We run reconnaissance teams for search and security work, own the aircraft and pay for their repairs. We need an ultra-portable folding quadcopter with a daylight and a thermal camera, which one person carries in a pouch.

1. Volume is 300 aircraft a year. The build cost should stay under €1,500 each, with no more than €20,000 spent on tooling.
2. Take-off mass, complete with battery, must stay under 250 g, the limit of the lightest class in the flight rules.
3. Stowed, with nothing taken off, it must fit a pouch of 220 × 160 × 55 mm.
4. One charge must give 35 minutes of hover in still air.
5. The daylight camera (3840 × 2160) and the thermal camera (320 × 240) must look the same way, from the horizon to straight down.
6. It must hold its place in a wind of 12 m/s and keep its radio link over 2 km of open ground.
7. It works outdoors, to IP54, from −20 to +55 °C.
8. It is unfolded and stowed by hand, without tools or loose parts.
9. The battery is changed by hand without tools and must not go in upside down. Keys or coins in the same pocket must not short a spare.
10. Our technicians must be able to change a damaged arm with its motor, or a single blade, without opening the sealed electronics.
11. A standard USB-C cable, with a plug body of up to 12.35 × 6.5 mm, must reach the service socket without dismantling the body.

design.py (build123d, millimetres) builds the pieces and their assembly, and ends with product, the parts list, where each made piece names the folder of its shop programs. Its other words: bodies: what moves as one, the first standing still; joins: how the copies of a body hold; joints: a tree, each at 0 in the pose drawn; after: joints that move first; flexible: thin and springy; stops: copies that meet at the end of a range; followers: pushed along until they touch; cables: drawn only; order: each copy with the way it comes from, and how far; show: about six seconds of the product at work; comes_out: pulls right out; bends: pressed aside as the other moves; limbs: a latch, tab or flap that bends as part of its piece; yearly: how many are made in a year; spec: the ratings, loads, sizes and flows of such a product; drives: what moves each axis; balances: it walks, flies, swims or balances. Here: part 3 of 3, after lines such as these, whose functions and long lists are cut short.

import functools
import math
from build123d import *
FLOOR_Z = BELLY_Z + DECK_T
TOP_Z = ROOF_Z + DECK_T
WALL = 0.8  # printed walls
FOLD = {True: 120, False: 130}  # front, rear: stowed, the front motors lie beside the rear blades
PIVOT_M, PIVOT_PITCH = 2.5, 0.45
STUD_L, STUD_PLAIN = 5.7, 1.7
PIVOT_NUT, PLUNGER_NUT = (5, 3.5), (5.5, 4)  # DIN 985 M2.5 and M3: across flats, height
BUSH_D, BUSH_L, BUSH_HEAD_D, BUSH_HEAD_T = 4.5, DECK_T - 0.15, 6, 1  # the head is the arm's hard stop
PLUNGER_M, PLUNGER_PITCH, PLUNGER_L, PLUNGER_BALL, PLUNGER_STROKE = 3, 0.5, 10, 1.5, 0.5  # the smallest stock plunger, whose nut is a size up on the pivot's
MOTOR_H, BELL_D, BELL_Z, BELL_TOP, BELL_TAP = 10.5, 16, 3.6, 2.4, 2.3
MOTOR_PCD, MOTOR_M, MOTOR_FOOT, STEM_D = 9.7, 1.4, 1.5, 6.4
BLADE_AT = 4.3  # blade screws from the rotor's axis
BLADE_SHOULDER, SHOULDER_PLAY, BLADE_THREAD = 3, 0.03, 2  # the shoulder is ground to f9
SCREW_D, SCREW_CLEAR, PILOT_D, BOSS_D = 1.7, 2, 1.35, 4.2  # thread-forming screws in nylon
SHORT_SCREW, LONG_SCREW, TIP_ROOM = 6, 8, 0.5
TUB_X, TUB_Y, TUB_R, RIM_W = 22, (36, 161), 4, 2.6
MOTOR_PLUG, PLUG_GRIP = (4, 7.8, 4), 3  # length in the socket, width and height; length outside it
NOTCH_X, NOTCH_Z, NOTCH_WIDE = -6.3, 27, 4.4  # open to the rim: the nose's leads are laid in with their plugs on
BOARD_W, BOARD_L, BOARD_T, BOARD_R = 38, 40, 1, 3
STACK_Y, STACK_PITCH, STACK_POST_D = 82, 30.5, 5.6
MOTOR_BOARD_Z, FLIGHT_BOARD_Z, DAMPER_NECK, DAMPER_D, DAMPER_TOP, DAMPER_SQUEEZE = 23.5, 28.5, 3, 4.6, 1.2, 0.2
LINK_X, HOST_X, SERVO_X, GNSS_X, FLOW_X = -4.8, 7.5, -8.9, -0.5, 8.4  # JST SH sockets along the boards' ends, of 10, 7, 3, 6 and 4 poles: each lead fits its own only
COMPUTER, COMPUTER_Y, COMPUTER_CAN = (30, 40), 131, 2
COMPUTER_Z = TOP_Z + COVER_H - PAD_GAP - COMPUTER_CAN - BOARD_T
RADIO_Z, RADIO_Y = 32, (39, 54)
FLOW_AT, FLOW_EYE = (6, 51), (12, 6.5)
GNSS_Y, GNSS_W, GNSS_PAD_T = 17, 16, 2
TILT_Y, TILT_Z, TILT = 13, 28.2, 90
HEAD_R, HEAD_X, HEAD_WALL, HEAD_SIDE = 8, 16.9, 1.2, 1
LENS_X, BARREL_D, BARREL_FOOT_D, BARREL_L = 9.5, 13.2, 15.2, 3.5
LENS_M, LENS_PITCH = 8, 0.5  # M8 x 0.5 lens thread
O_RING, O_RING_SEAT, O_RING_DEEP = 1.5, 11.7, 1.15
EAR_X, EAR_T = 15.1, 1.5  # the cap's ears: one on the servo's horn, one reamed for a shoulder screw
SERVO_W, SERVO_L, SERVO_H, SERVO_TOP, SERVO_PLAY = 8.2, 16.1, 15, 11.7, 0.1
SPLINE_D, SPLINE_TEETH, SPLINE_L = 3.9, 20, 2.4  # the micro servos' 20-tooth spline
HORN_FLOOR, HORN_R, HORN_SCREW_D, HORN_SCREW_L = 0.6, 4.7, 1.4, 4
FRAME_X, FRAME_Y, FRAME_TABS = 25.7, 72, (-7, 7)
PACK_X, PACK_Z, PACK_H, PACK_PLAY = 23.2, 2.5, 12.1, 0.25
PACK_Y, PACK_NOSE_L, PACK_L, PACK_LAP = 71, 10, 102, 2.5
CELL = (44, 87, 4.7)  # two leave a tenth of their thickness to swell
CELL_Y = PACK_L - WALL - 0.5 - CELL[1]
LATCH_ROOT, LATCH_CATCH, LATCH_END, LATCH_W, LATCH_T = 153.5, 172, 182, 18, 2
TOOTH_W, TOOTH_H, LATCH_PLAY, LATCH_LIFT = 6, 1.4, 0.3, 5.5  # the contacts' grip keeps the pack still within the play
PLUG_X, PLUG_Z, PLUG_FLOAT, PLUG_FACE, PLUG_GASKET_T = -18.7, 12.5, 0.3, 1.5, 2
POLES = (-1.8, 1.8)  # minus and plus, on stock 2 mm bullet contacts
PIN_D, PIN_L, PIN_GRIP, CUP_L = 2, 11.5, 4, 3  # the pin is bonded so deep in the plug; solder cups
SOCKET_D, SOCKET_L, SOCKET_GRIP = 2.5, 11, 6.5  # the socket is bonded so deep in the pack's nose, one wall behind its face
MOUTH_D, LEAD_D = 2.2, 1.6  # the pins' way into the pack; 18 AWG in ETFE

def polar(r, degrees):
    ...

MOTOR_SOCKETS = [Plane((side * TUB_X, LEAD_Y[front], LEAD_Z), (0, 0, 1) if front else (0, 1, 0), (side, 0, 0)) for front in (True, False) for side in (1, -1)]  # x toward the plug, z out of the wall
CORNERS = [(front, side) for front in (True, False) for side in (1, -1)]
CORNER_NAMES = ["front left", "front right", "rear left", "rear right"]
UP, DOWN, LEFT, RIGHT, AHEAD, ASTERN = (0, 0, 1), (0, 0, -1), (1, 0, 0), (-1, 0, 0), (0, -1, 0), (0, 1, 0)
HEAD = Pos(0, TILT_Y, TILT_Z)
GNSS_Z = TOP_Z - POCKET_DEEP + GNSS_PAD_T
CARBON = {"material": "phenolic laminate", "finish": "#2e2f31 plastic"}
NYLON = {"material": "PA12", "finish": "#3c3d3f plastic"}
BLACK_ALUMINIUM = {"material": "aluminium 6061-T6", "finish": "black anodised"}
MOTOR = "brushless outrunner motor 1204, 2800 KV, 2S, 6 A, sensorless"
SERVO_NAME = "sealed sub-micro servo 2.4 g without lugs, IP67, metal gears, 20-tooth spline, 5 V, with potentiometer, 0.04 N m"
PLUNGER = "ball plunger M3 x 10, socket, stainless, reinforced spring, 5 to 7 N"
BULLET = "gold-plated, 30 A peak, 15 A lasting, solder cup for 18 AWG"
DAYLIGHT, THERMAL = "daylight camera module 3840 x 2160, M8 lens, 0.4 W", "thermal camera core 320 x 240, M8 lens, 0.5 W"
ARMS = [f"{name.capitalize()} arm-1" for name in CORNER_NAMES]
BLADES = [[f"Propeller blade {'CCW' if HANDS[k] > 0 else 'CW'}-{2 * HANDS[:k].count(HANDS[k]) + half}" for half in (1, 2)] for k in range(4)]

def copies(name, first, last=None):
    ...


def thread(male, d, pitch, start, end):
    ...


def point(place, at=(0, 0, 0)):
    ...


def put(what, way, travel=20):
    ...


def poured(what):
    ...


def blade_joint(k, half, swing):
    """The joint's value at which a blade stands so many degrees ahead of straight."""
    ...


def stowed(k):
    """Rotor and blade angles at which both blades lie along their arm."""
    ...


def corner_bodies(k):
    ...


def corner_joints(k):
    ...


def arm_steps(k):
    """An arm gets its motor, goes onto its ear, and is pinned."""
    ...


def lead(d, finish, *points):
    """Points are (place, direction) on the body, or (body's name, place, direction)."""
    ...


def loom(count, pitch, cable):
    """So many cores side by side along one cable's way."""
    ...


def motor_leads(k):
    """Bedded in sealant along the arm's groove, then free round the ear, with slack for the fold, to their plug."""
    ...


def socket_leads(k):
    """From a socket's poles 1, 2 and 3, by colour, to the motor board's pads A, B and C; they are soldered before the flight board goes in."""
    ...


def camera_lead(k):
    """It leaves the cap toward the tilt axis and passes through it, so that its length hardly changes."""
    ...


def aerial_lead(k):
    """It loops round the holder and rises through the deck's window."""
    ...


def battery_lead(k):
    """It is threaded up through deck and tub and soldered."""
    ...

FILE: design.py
STACK_FRONT, STACK_BACK, SOCKET_Z = STACK_Y - BOARD_L / 2, STACK_Y + BOARD_L / 2, FLIGHT_BOARD_Z + BOARD_T + 1.5

# Rails.  Pack: two 10 C cells (32 A), 7.4 V, 3.2 Ah, through its protection board (30 A, cut-out at 40 A, thermistor), two 2 mm bullet contacts (30 A peak, 15 A lasting) and two 18 AWG leads to the motor board:
#         5 A in hover, 15 A at rated torque, 25 A with all four motors at their 6 A limit. The flight controller holds the average over one second to 15 A.
#         5 V, 2 A: converter on the flight board, fed through two pairs of the link lead (1.1 A); for the computer (which feeds cameras and radio), receiver, flow sensor and, through a fuse, the servo.
#         3.3 V, 0.5 A: regulator on the flight board; for controller, inertial sensor and barometer.
# Motors: controllers U1 to U4 on the motor board, each limited to 6 A, with six 30 V transistors of 5 milliohms; three 26 AWG leads and a keyed plug each. All four lose 0.9 W in hover and 1.5 W at rated torque.
#         Each controller reads its 5 milliohm shunt (30 mV at 6 A) with its built-in amplifier, through a filtered pair of tracks from the shunt's pads; U5 reads the pack's 1 milliohm shunt.
#         The direction pins of the left two are high, of the right two low. No encoders or brakes: the controllers sense back-EMF and brake electrically.
# Servo:  flight board J3 (3 poles).  Receiver and compass: J4 (6).  Flow sensor: J5 (4).  Computer: J2 (7); it idles at 1.5 W until the wake line says that the aircraft is armed.
#         Cameras and radio: the computer's sockets.  Aerials: the radio's U.FL sockets.
# Stop:   DRVOFF in the link lead is pulled up and switches all four bridges off unless the controller holds it low; the stop button is on the hand controller. Pulling the pack isolates all.
cables = [
    *[core for k in range(4) for core in motor_leads(k) + socket_leads(k)], *[camera_lead(k) for k in (0, 1)], *[aerial_lead(k) for k in (0, 1)], *[battery_lead(k) for k in (0, 1)],
    *loom(10, 1, lead(0.6, "white rubber", ((LINK_X, STACK_BACK, MOTOR_BOARD_Z + BOARD_T + 1.5), ASTERN), ((LINK_X, STACK_BACK + 2.5, FLIGHT_BOARD_Z), UP), ((LINK_X, STACK_BACK, SOCKET_Z), AHEAD))),
    *loom(7, 0.7, lead(0.6, "white rubber", ((HOST_X, STACK_BACK, SOCKET_Z), ASTERN), ((HOST_X, COMPUTER_Y - COMPUTER[1] / 2, COMPUTER_Z - 1), ASTERN))),
    *loom(4, 1, lead(0.6, "white rubber", ((FLOW_X, STACK_FRONT, SOCKET_Z), AHEAD), ((FLOW_X, STACK_FRONT - 3.5, 27.7), (0, -0.2, -1)), ((FLOW_X, FLOW_AT[1] + 4, FLOOR_Z + 3.3), AHEAD))),
    *loom(6, 0.7, lead(0.6, "white rubber", ((GNSS_X, STACK_FRONT, SOCKET_Z), AHEAD), ((GNSS_X, 59, 34), UP), ((GNSS_X, 59, TOP_Z - 1.6), UP), ((GNSS_X, 56, TOP_Z + 1.4), AHEAD),
                       ((GNSS_X, GNSS_Y + GNSS_W / 2 + 3, GNSS_Z + 1.2), AHEAD))),
    *loom(3, 0.62, lead(0.6, "black rubber", ((SERVO_TOP - SERVO_H, TILT_Y + 8, TILT_Z - 1.5), RIGHT), ((NOTCH_X, TILT_Y + 11.5, NOTCH_Z + 0.2), ASTERN), ((NOTCH_X, TUB_Y[0], NOTCH_Z + 0.6), ASTERN),
                        ((NOTCH_X, TUB_Y[0] + 3, NOTCH_Z + 0.6), ASTERN), ((SERVO_X - 1, 52, 28), (0, 1, 0.2)), ((SERVO_X, STACK_FRONT, SOCKET_Z), ASTERN))),
    *loom(4, 0.7, lead(0.6, "grey rubber", ((2.5, RADIO_Y[1], RADIO_Z + 2), ASTERN), ((4, 59, 34.4), ASTERN), ((2.5, 100, 34.4), ASTERN), ((2, COMPUTER_Y - COMPUTER[1] / 2, COMPUTER_Z - 1), ASTERN))),
    *[lead(d, finish, ("battery", (x, PACK_Y + CELL_Y, PACK_Z + WALL + level * CELL[2]), AHEAD), ("battery", (x, PACK_Y + PACK_NOSE_L - 3, PACK_Z + WALL + BOARD_T + d / 2), (0, -1, -0.4)))
      for x, level, d, finish in ((-6.5, 0.5, 1.6, "black rubber"), (0.5, 1, 0.8, "blue rubber"), (15, 1.5, 1.6, "red rubber"))],
    *[lead(LEAD_D, finish, ("battery", (PLUG_X + pole + 3.5, PACK_Y + PACK_NOSE_L / 2, PACK_Z + WALL + BOARD_T + 0.8), (-0.6, 0.4, 1)), ("battery", (PLUG_X + pole, PACK_Y + WALL + SOCKET_L - CUP_L / 2, PLUG_Z - 0.3), (0, 0.8, 1)))
      for pole, finish in zip(POLES, ("black rubber", "red rubber"))],
]

product = {
    "name": "Folding tactical quadcopter drone",
    "yearly": 300,
    "pieces": {
        "Lower deck": {"folder": "lower_deck", **CARBON},
        "Upper deck": {"folder": "upper_deck", **CARBON},
        "Side plate": {"folder": "side_plate", **CARBON},
        "Battery frame": {"folder": "battery_frame", **CARBON},
        **{f"{name.capitalize()} arm": {"folder": name.replace(" ", "_") + "_arm", **CARBON} for name in CORNER_NAMES},
        "Spacer": {"folder": "spacer", **BLACK_ALUMINIUM},
        "Pivot pin": {"folder": "pivot_pin", "material": "titanium grade 5", "finish": "dark grey steel", "threads": [thread(True, PIVOT_M, PIVOT_PITCH, (0, 0, STUD_PLAIN), (0, 0, STUD_L))]},  # Ti-6Al-4V, which the knock on an arm needs
        "Detent bush": {"folder": "detent_bush", **BLACK_ALUMINIUM, "threads": [thread(False, PLUNGER_M, PLUNGER_PITCH, (0, 0, BUSH_L), (0, 0, -BUSH_HEAD_T))]},
        "Propeller blade CCW": {"folder": "blade_ccw", "material": "PA6-GF30", "finish": "#444547 plastic"},
        "Propeller blade CW": {"folder": "blade_cw", "material": "PA6-GF30", "finish": "#444547 plastic"},
        "Electronics tub": {"folder": "tub", **NYLON},
        "Top cover": {"folder": "top_cover", **NYLON},
        "Tub gasket": {"folder": "tub_gasket", "material": "foam", "finish": "black foam"},
        "Cover gasket": {"folder": "cover_gasket", "material": "foam", "finish": "black foam"},  # closed-cell EPDM of the softest class, ASTM D1056 2A0, which the thin cover can hold down
        "Heat sink": {"folder": "heat_sink", **BLACK_ALUMINIUM},
        "Fin guard": {"folder": "fin_guard", **NYLON},
        "Camera shell": {"folder": "camera_shell", **NYLON},
        "Camera cap": {"folder": "camera_cap", **NYLON},
        "Camera yoke": {"folder": "camera_yoke", **NYLON},
        "Daylight ring": {"folder": "daylight_ring", "material": "aluminium 6061-T6", "finish": "dark grey anodised"},
        "Thermal ring": {"folder": "thermal_ring", "material": "aluminium 6061-T6", "finish": "dark grey anodised"},
        "Aerial holder": {"folder": "aerial_holder", **NYLON},
        "Socket sleeve": {"folder": "socket_sleeve", **NYLON},
        "Battery plug": {"folder": "battery_plug", **NYLON},
        "Plug gasket": {"folder": "plug_gasket", "material": "foam", "finish": "black foam"},
        "Battery cradle": {"folder": "battery_cradle", **NYLON},
        "Battery case": {"folder": "battery_case", **NYLON},
        "Battery nose": {"folder": "battery_nose", **NYLON},
        "Motor board": {"folder": "motor_board", "material": "FR4", "finish": "blue"},
        "Flight board": {"folder": "flight_board", "material": "FR4", "finish": "blue"},
        "Motor base": {"bought": MOTOR, "material": "aluminium 7075", "finish": "black anodised", "grams": 0.45,
                       "threads": [thread(False, MOTOR_M, 0.3, (*polar(MOTOR_PCD / 2, a), 0), (*polar(MOTOR_PCD / 2, a), MOTOR_FOOT)) for a in (0, 120, 240)]},
        "Motor stator": {"bought": MOTOR, "material": "copper on silicon steel", "finish": "copper", "grams": 2.2},
        "Motor bearing": {"bought": MOTOR, "material": "stainless steel", "finish": "steel", "grams": 0.12},
        "Motor bell": {"bought": MOTOR, "material": "aluminium and steel", "finish": "black anodised", "grams": 2.3,
                       "threads": [thread(False, 2, 0.4, (x, 0, MOTOR_H), (x, 0, MOTOR_H - BELL_TAP)) for x in (BLADE_AT, -BLADE_AT)]},
        **{f"{name} screw": {"bought": "socket cap screw DIN 912 M1.4 x 4, stainless, thread lock", "material": "stainless steel", "finish": "blackened steel", "grams": 0.09,
                             "threads": [thread(True, MOTOR_M, 0.3, (0, 0, 0), (0, 0, -4))]} for name in ("Motor", "Spline")},
        **{f"{name} screw": {"bought": "low-head shoulder screw 3 x 4.4, M2, titanium, thread lock", "material": "titanium", "finish": "blackened steel", "grams": 0.2,
                             "threads": [thread(True, 2, 0.4, (0, 0, 0), (0, 0, -BLADE_THREAD))]} for name in ("Blade", "Tilt")},
        "Horn screw": {"bought": f"TAPPING {HORN_SCREW_D}x{HORN_SCREW_L}", "material": "stainless steel", "finish": "blackened steel"},
        "Deck screw": {"bought": "ISO10642 M2x6", "material": "titanium", "finish": "blackened steel"},  # set with thread lock
        "Stack screw": {"bought": "ISO7045 M2x10", "material": "titanium"},  # set with thread lock, since it bears on a soft damper
        **{f"{name} screw": {"bought": f"TAPPING {SCREW_D}x{length}", "material": "stainless steel", "finish": "blackened steel"}
           for length, names in ((SHORT_SCREW, ("Tub", "Computer", "Radio", "Cap")), (LONG_SCREW, ("Cover", "Yoke", "Cradle", "Sleeve"))) for name in names},
        "Pivot nut": {"bought": "nylon-insert lock nut DIN 985 M2.5, stainless", "material": "stainless steel", "finish": "blackened steel", "grams": 0.36, "threads": [thread(False, PIVOT_M, PIVOT_PITCH, (0, 0, 0), (0, 0, PIVOT_NUT[1]))]},
        "Plunger nut": {"bought": "nylon-insert lock nut DIN 985 M3, aluminium", "material": "aluminium 7075", "finish": "black anodised", "grams": 0.17, "threads": [thread(False, PLUNGER_M, PLUNGER_PITCH, (0, 0, 0), (0, 0, PLUNGER_NUT[1]))]},
        "Disc spring": {"bought": "disc spring 8 x 3.2 x 0.3, stainless, 100 N", "material": "stainless spring steel 301", "finish": "steel", "grams": 0.09, "flexible": True},
        "Thrust shim": {"bought": "PTFE shim washer 4.1 x 10 x 0.2", "material": "PTFE", "finish": "black plastic", "grams": 0.03},
        "Head washer": {"bought": "PTFE shim washer 4.1 x 8 x 0.2", "material": "PTFE", "finish": "black plastic", "grams": 0.02},
        "Plunger collar": {"bought": "aluminium spacer sleeve 3.2 x 6 x 2.5", "material": "aluminium 6061-T6", "finish": "black anodised", "grams": 0.14},
        "Plunger body": {"bought": PLUNGER, "material": "stainless steel", "finish": "blackened steel", "grams": 0.38, "threads": [thread(True, PLUNGER_M, PLUNGER_PITCH, (0, 0, 0), (0, 0, PLUNGER_L))]},
        "Plunger ball": {"bought": PLUNGER, "material": "hardened stainless steel", "finish": "steel", "grams": 0.01},
        **{name: {"bought": "INSERT M2x3"} for name in ("Insert", "Yoke insert")},
        "Motor socket": {"bought": "sealed three-pole wall socket, keyed, 6 A, with coloured 26 AWG leads", "material": "PA6", "finish": "black plastic", "grams": 0.3},
        "Motor plug": {"bought": "sealed three-pole plug, keyed, 6 A, crimped on the motor's leads", "material": "PA6", "finish": "black plastic", "grams": 0.25},
        **{f"{name} potting": {"bought": "soft polyurethane potting compound, which is cut out for repair", "material": "polyurethane", "finish": "black rubber", "grams": grams} for name, grams in (("Lead", 0.01), ("Camera", 0.02), ("Nose", 0.1))},
        "Sealing washer": {"bought": "rubber sealing washer 1.7 x 3.2 x 0.3", "material": "rubber EPDM", "finish": "black rubber", "grams": 0.01},
        "Board damper": {"bought": "silicone damping grommet M2 x 6 for flight controllers", "material": "silicone", "finish": "blue rubber", "grams": 0.08},
        "Port plug": {"bought": "silicone blanking plug 13 x 7.2 for a USB-C port, with pull tab and tether", "material": "silicone", "finish": "black rubber", "grams": 0.24},
        "Vent patch": {"bought": "self-adhesive membrane vent 6 mm on a PET ring", "material": "PET", "finish": "grey plastic", "grams": 0.01},
        "Lens seal": {"bought": f"ORING {LENS_M}x{O_RING}", "material": "rubber EPDM"},
        "Thermal pad": {"bought": "soft thermal gap pad 14 x 16 x 1.5, 6 W/mK", "material": "silicone", "finish": "blue rubber", "grams": 0.95},
        "Radio putty": {"bought": "thermal gap putty, boron-nitride filled, 3 W/mK", "material": "silicone", "finish": "white rubber", "grams": 0.55},
        "Receiver pad": {"bought": "double-sided foam tape pad 16 x 16 x 2", "material": "foam", "finish": "black foam", "grams": 0.08},
        "Pack buffer": {"bought": "self-adhesive soft foam buffer 14 x 6 x 4, with a slippery skin", "material": "foam", "finish": "black foam", "grams": 0.05},
        "Vision computer": {"bought": "vision computer module with video encoder, 5 V 3 W, 30 x 40", "material": "FR4", "finish": "#1f4d36 plastic", "grams": 6},
        "Radio": {"bought": "frequency-hopping data radio module, dual band, 5 V 1 W, two U.FL", "material": "FR4", "finish": "#1f4d36 plastic", "grams": 2.6},
        "Flow sensor": {"bought": "optical flow and range sensor module, sealed, 5 V 0.2 W", "material": "FR4", "finish": "black plastic", "grams": 0.9},
        "Satellite receiver": {"bought": "GNSS receiver with patch antenna and compass, 16 x 16, 5 V 0.15 W", "material": "ceramic", "finish": "#c9b48f plastic", "grams": 4},
        "Servo case": {"bought": SERVO_NAME, "material": "plastic", "finish": "black plastic", "grams": 2.1},
        "Servo output": {"bought": SERVO_NAME, "material": "aluminium 7075", "finish": "aluminium", "grams": 0.3, "threads": [thread(False, MOTOR_M, 0.3, (EAR_X - HORN_FLOOR, 0, 0), (EAR_X - HORN_FLOOR - 3, 0, 0))]},
        "Servo horn": {"bought": "single-arm horn for the 20-tooth spline", "material": "PA6", "finish": "black plastic", "grams": 0.1},
        "Daylight camera": {"bought": DAYLIGHT, "material": "plastic", "finish": "black plastic", "grams": 2.2, "threads": [thread(True, LENS_M, LENS_PITCH, (0, 0, 1), (0, 0, BARREL_L + HEAD_WALL - 0.4))]},
        "Daylight lens": {"bought": DAYLIGHT, "material": "glass", "finish": "#a8409f plastic", "grams": 0.1},
        "Thermal camera": {"bought": THERMAL, "material": "plastic", "finish": "black plastic", "grams": 2.8, "threads": [thread(True, LENS_M, LENS_PITCH, (0, 0, 1), (0, 0, BARREL_L + HEAD_WALL - 0.4))]},
        "Thermal lens": {"bought": THERMAL, "material": "germanium", "finish": "steel", "grams": 0.1},
        "Long aerial": {"bought": "T dipole antenna, 74 mm, with coaxial lead and U.FL plug", "material": "TPU", "finish": "#4a4543 plastic", "grams": 0.9},
        "Short aerial": {"bought": "T dipole antenna, 47 mm, with coaxial lead and U.FL plug", "material": "TPU", "finish": "#4a4543 plastic", "grams": 0.6},
        "Cell": {"bought": "lithium polymer pouch cell 474487, silicon anode, 3.7 V, 3.2 Ah, 11.8 Wh, 10 C", "material": "cell in aluminium foil", "finish": "aluminium", "grams": 36},
        "Protection board": {"bought": "2S lithium protection and balancing board, 30 A, cut-out at 40 A, with thermistor", "material": "FR4", "finish": "#1f4d36 plastic", "grams": 1.3},
        "Plug contact": {"bought": f"2 mm bullet plug, {BULLET}", "material": "hard brass", "finish": "gold", "grams": 0.21, "flexible": True},
        "Socket contact": {"bought": f"2 mm bullet socket, {BULLET}", "material": "brass", "finish": "gold", "grams": 0.2},
    },
    "bodies": {
        "body": ["Lower deck-1"],
        **{name: members for k in range(4) for name, members in corner_bodies(k).items()},
        "head": ["Camera shell-1", "Camera cap-1", "Camera potting-1", "Daylight camera-1", "Daylight lens-1", "Daylight ring-1", "Thermal camera-1", "Thermal lens-1", "Thermal ring-1",
                 "Servo output-1", "Servo horn-1", "Spline screw-1", "Horn screw-1", *copies("Cap screw", 1, 2), *copies("Lens seal", 1, 2)],
        "battery": ["Battery case-1", "Battery nose-1", "Cell-1", "Cell-2", "Protection board-1", *copies("Socket contact", 1, 2)],
    },
    "joins": [
        *[[f"Detent bush-{k + 1}", "Upper deck-1" if k < 2 else "Lower deck-1", "glue"] for k in range(4)],  # against turning; the plunger's nut clamps it
        ["Battery frame-1", "Lower deck-1", "glue"], ["Battery cradle-1", "Battery frame-1", "glue"], ["Pack buffer-1", "Battery cradle-1", "glue"],
        *[[name, "Electronics tub-1", "press"] for name in copies("Insert", 1, 4)], ["Yoke insert-1", "Camera yoke-1", "press"],  # knurled and melted in with a hot tip
        *[[name, "Electronics tub-1", "glue"] for name in copies("Motor socket", 1, 4)],
        *[[f"Motor plug-{n}", f"Motor socket-{n}", "snap"] for n in range(1, 5)], ["Port plug-1", "Electronics tub-1", "snap"],
        *[[name, "Flight board-1", "snap"] for name in copies("Board damper", 1, 4)],
        ["Servo case-1", "Camera yoke-1", "glue"], ["Camera potting-1", "Camera cap-1", "glue"], ["Nose potting-1", "Electronics tub-1", "glue"],
        ["Camera cap-1", "Camera shell-1", "glue"],  # a bead of elastic sealant in the seam and round the bosses, which a blade cuts for repair
        *[[f"{name} lens-1", f"{name} camera-1", "glue"] for name in ("Daylight", "Thermal")],  # cemented by the cameras' maker
        ["Vent patch-1", "Electronics tub-1", "glue"], ["Lead potting-1", "Electronics tub-1", "glue"], ["Flow sensor-1", "Electronics tub-1", "glue"],
        ["Heat sink-1", "Top cover-1", "glue"],  # elastic polyurethane, which seals and lets the two grow apart
        ["Fin guard-1", "Top cover-1", "glue"],  # the same polyurethane
        ["Receiver pad-1", "Upper deck-1", "glue"], ["Satellite receiver-1", "Receiver pad-1", "glue"],
        ["Thermal pad-1", "Vision computer-1", "glue"], ["Radio putty-1", "Radio-1", "glue"],  # they cling by their own tack
        ["Long aerial-1", "Aerial holder-1", "glue"], ["Short aerial-1", "Aerial holder-1", "glue"],
        ["Cell-1", "Battery case-1", "glue"], ["Cell-2", "Cell-1", "glue"],  # thin transfer tape
        ["Battery nose-1", "Battery case-1", "glue"], ["Protection board-1", "Battery nose-1", "glue"],
        *[[f"{half} contact-{n}", seat, "glue"] for half, seat in (("Plug", "Battery plug-1"), ("Socket", "Battery nose-1")) for n in (1, 2)],  # epoxy, after their leads are soldered on
        ["Plug gasket-1", "Battery plug-1", "glue"],  # by its adhesive backing
    ],
    "joints": [
        *[joint for k in range(4) for joint in corner_joints(k)],
        {"name": "camera tilt", "type": "hinge", "on": "body", "moves": "head", "at": point(HEAD, (SERVO_TOP, 0, 0)), "axis": [1, 0, 0], "range": [0, TILT]},
        {"name": "battery", "type": "slide", "on": "body", "moves": "battery", "at": [0, FRAME_Y, PACK_Z + PACK_H / 2], "axis": [0, 1, 0], "range": [-LATCH_PLAY, LATCH_END - PACK_Y], "comes_out": True,
         "after": {"latch": LATCH_LIFT}},
    ],
    "limbs": [{"name": "latch", "of": "Battery cradle-1", "box": [[-LATCH_W / 2 - 0.5, LATCH_ROOT + 0.05, PACK_Z + PACK_H], [LATCH_W / 2 + 0.5, LATCH_END + 0.5, FLOOR_Z]],
               "at": [0, LATCH_ROOT, PACK_Z + PACK_H + 1 + LATCH_T / 2], "axis": [1, 0, 0], "range": [0, LATCH_LIFT]}],
    "stops": [*[{"joint": f"{name} fold", "at": at, "between": [ARMS[k], f"Detent bush-{k + 1}"]} for k, name in enumerate(CORNER_NAMES) for at in (0, FOLD[CORNERS[k][0]])],
              {"joint": "battery", "at": -LATCH_PLAY, "between": ["Battery nose-1", "Socket sleeve-1"]}],
    "followers": [{"joint": f"{name} detent", "between": [f"Plunger ball-{k + 1}", ARMS[k]], "toward": -1} for k, name in enumerate(CORNER_NAMES)],
    "bends": [*[[f"Plug contact-{n}", f"Socket contact-{n}"] for n in (1, 2)], ["Plug gasket-1", "Battery nose-1"]],
    "drives": [*[{"joint": f"{name} rotor", "by": [f"Motor stator-{k + 1}", f"Motor bell-{k + 1}"], "rated": 0.012, "peak": 0.02, "speed": 90000} for k, name in enumerate(CORNER_NAMES)],
               {"joint": "camera tilt", "by": ["Servo case-1", "Servo output-1"], "rated": 0.02, "peak": 0.04, "speed": 120}],
    "balances": True,
    "cables": cables,
    "order": [
        {"put": ["Lower deck-1"]},
        *arm_steps(2), *arm_steps(3),
        put("Battery frame-1", DOWN),
        put(copies("Spacer", 1, 4), UP), put(copies("Deck screw", 1, 4), DOWN),
        {"group": "tub", "steps": [{"put": ["Electronics tub-1"]}, put(copies("Insert", 1, 4), UP), *[put(f"Motor socket-{k + 1}", wall.z_dir, 8) for k, wall in enumerate(MOTOR_SOCKETS)],
                                   put("Port plug-1", LEFT, 8), put("Vent patch-1", ASTERN), {"put": ["Flow sensor-1"], "path": [[0, 0, 4], [-3, 0, 0], [0, 0, 20]]}]},
        put("@tub", UP, 30), put(copies("Tub screw", 1, 2), DOWN),
        {"group": "cradle", "steps": [{"put": ["Battery cradle-1"]}, put("Pack buffer-1", DOWN)]},
        put("@cradle", DOWN, 30), put(copies("Cradle screw", 1, 4), DOWN),
        {"group": "pins", "steps": [{"put": ["Battery plug-1"]}, put(copies("Plug contact", 1, 2), ASTERN), put("Plug gasket-1", ASTERN)]},
        {"group": "plug", "steps": [{"put": ["Socket sleeve-1"]}, put("@pins", UP)]},
        {"put": ["@plug"], "path": [[0, 0, -0.5], [0, PLUG_FACE + PIN_GRIP - PIN_L, 0], [0, 0, -25]]}, put(copies("Sleeve screw", 1, 2), DOWN),
        {"group": "head", "steps": [{"put": ["Camera shell-1"]}, put(copies("Lens seal", 1, 2), ASTERN), put(["Daylight camera-1", "Daylight lens-1"], ASTERN), put(["Thermal camera-1", "Thermal lens-1"], ASTERN),
                                    put(["Daylight ring-1", "Thermal ring-1"], AHEAD), put("Camera cap-1", ASTERN), put(copies("Cap screw", 1, 2), ASTERN),
                                    poured(["Camera potting-1"]), put("Servo horn-1", ASTERN), put("Horn screw-1", LEFT)]},
        {"group": "gimbal", "steps": [{"put": ["Camera yoke-1"]}, put("Yoke insert-1", RIGHT), put(["Servo case-1", "Servo output-1"], LEFT, 30),
                                      {"put": ["@head"], "path": [[SPLINE_L + 0.15, 0, 0], [0, -30, 0]]}, put("Spline screw-1", LEFT), put("Tilt screw-1", RIGHT)]},
        {"group": "aerials", "steps": [{"put": ["Aerial holder-1"]}, put(["Long aerial-1", "Short aerial-1"], ASTERN)]},
        put("@aerials", AHEAD, 30), put("@gimbal", UP, 30), put(copies("Yoke screw", 1, 2), DOWN),
        put("Motor board-1", UP), poured(["Lead potting-1"]),
        {"group": "flight board", "steps": [{"put": ["Flight board-1"]}, put(copies("Board damper", 1, 4), DOWN)]},
        put("@flight board", UP), put(copies("Stack screw", 1, 4), UP),
        put("Radio-1", UP), put(copies("Radio screw", 1, 2), UP), put("Vision computer-1", UP), put(copies("Computer screw", 1, 4), UP),
        poured(["Nose potting-1"]), put(copies("Side plate", 1, 2), UP, 30), put("Tub gasket-1", UP), put("Radio putty-1", UP),
        {"group": "upper deck", "steps": [{"put": ["Upper deck-1"]}, *arm_steps(0), *arm_steps(1), put("Receiver pad-1", UP), put("Satellite receiver-1", UP)]},
        put("@upper deck", UP, 30), put(copies("Deck screw", 5, 8), UP),
        *[{"put": [f"Motor plug-{k + 1}"], "path": [list(wall.x_dir * (MOTOR_PLUG[0] + 0.2)), list(wall.z_dir * 8)]} for k, wall in enumerate(MOTOR_SOCKETS)],
        put("Thermal pad-1", UP), put("Cover gasket-1", UP),
        {"group": "cover", "steps": [{"put": ["Top cover-1"]}, put("Heat sink-1", UP), put("Fin guard-1", UP)]},
        put("@cover", UP), put(copies("Sealing washer", 1, 8), UP), put(copies("Cover screw", 1, 8), UP),
        *[step for k in range(4) for half in (0, 1) for way in [DOWN if CORNERS[k][0] else UP] for step in (put(BLADES[k][half], way, 12), put(f"Blade screw-{2 * k + half + 1}", way, 12))],
        {"group": "nose", "steps": [{"put": ["Battery nose-1"]}, put(copies("Socket contact", 1, 2), ASTERN), {"put": ["Protection board-1"], "path": [[0, 0, 1.5], [0, 30, 0]]}]},
        {"group": "pack", "steps": [{"put": ["Battery case-1"]}, put("Cell-1", AHEAD, 100), put("Cell-2", AHEAD, 100), put("@nose", AHEAD)]},
        put("@pack", ASTERN, 115),
    ],
    "show": [
        {"move": {**{f"{name} rotor": 1800 for name in CORNER_NAMES}, **{f"front left blade {letter}": blade_joint(0, half, 0) for half, letter in enumerate("ab")}, "camera tilt": TILT}, "seconds": 2, "steady": True},
        {"move": {**{f"{name} rotor": 3600 for name in CORNER_NAMES}, "camera tilt": 0}, "seconds": 2, "steady": True},
        {"move": {joint: angle + 3600 * joint.endswith("rotor") for k in range(4) for joint, angle in stowed(k).items()}, "seconds": 1},
        {"move": {f"{name} fold": FOLD[False] for name in CORNER_NAMES[2:]}, "seconds": 1},
        {"move": {f"{name} fold": FOLD[True] for name in CORNER_NAMES[:2]}, "seconds": 1},
    ],
    "spec": {"grams": 249, "volts": 7.4, "watts": 37, "run_hours": 0.58, "ip": 54, "celsius": [-20, 55], "use": "outdoor"},
}
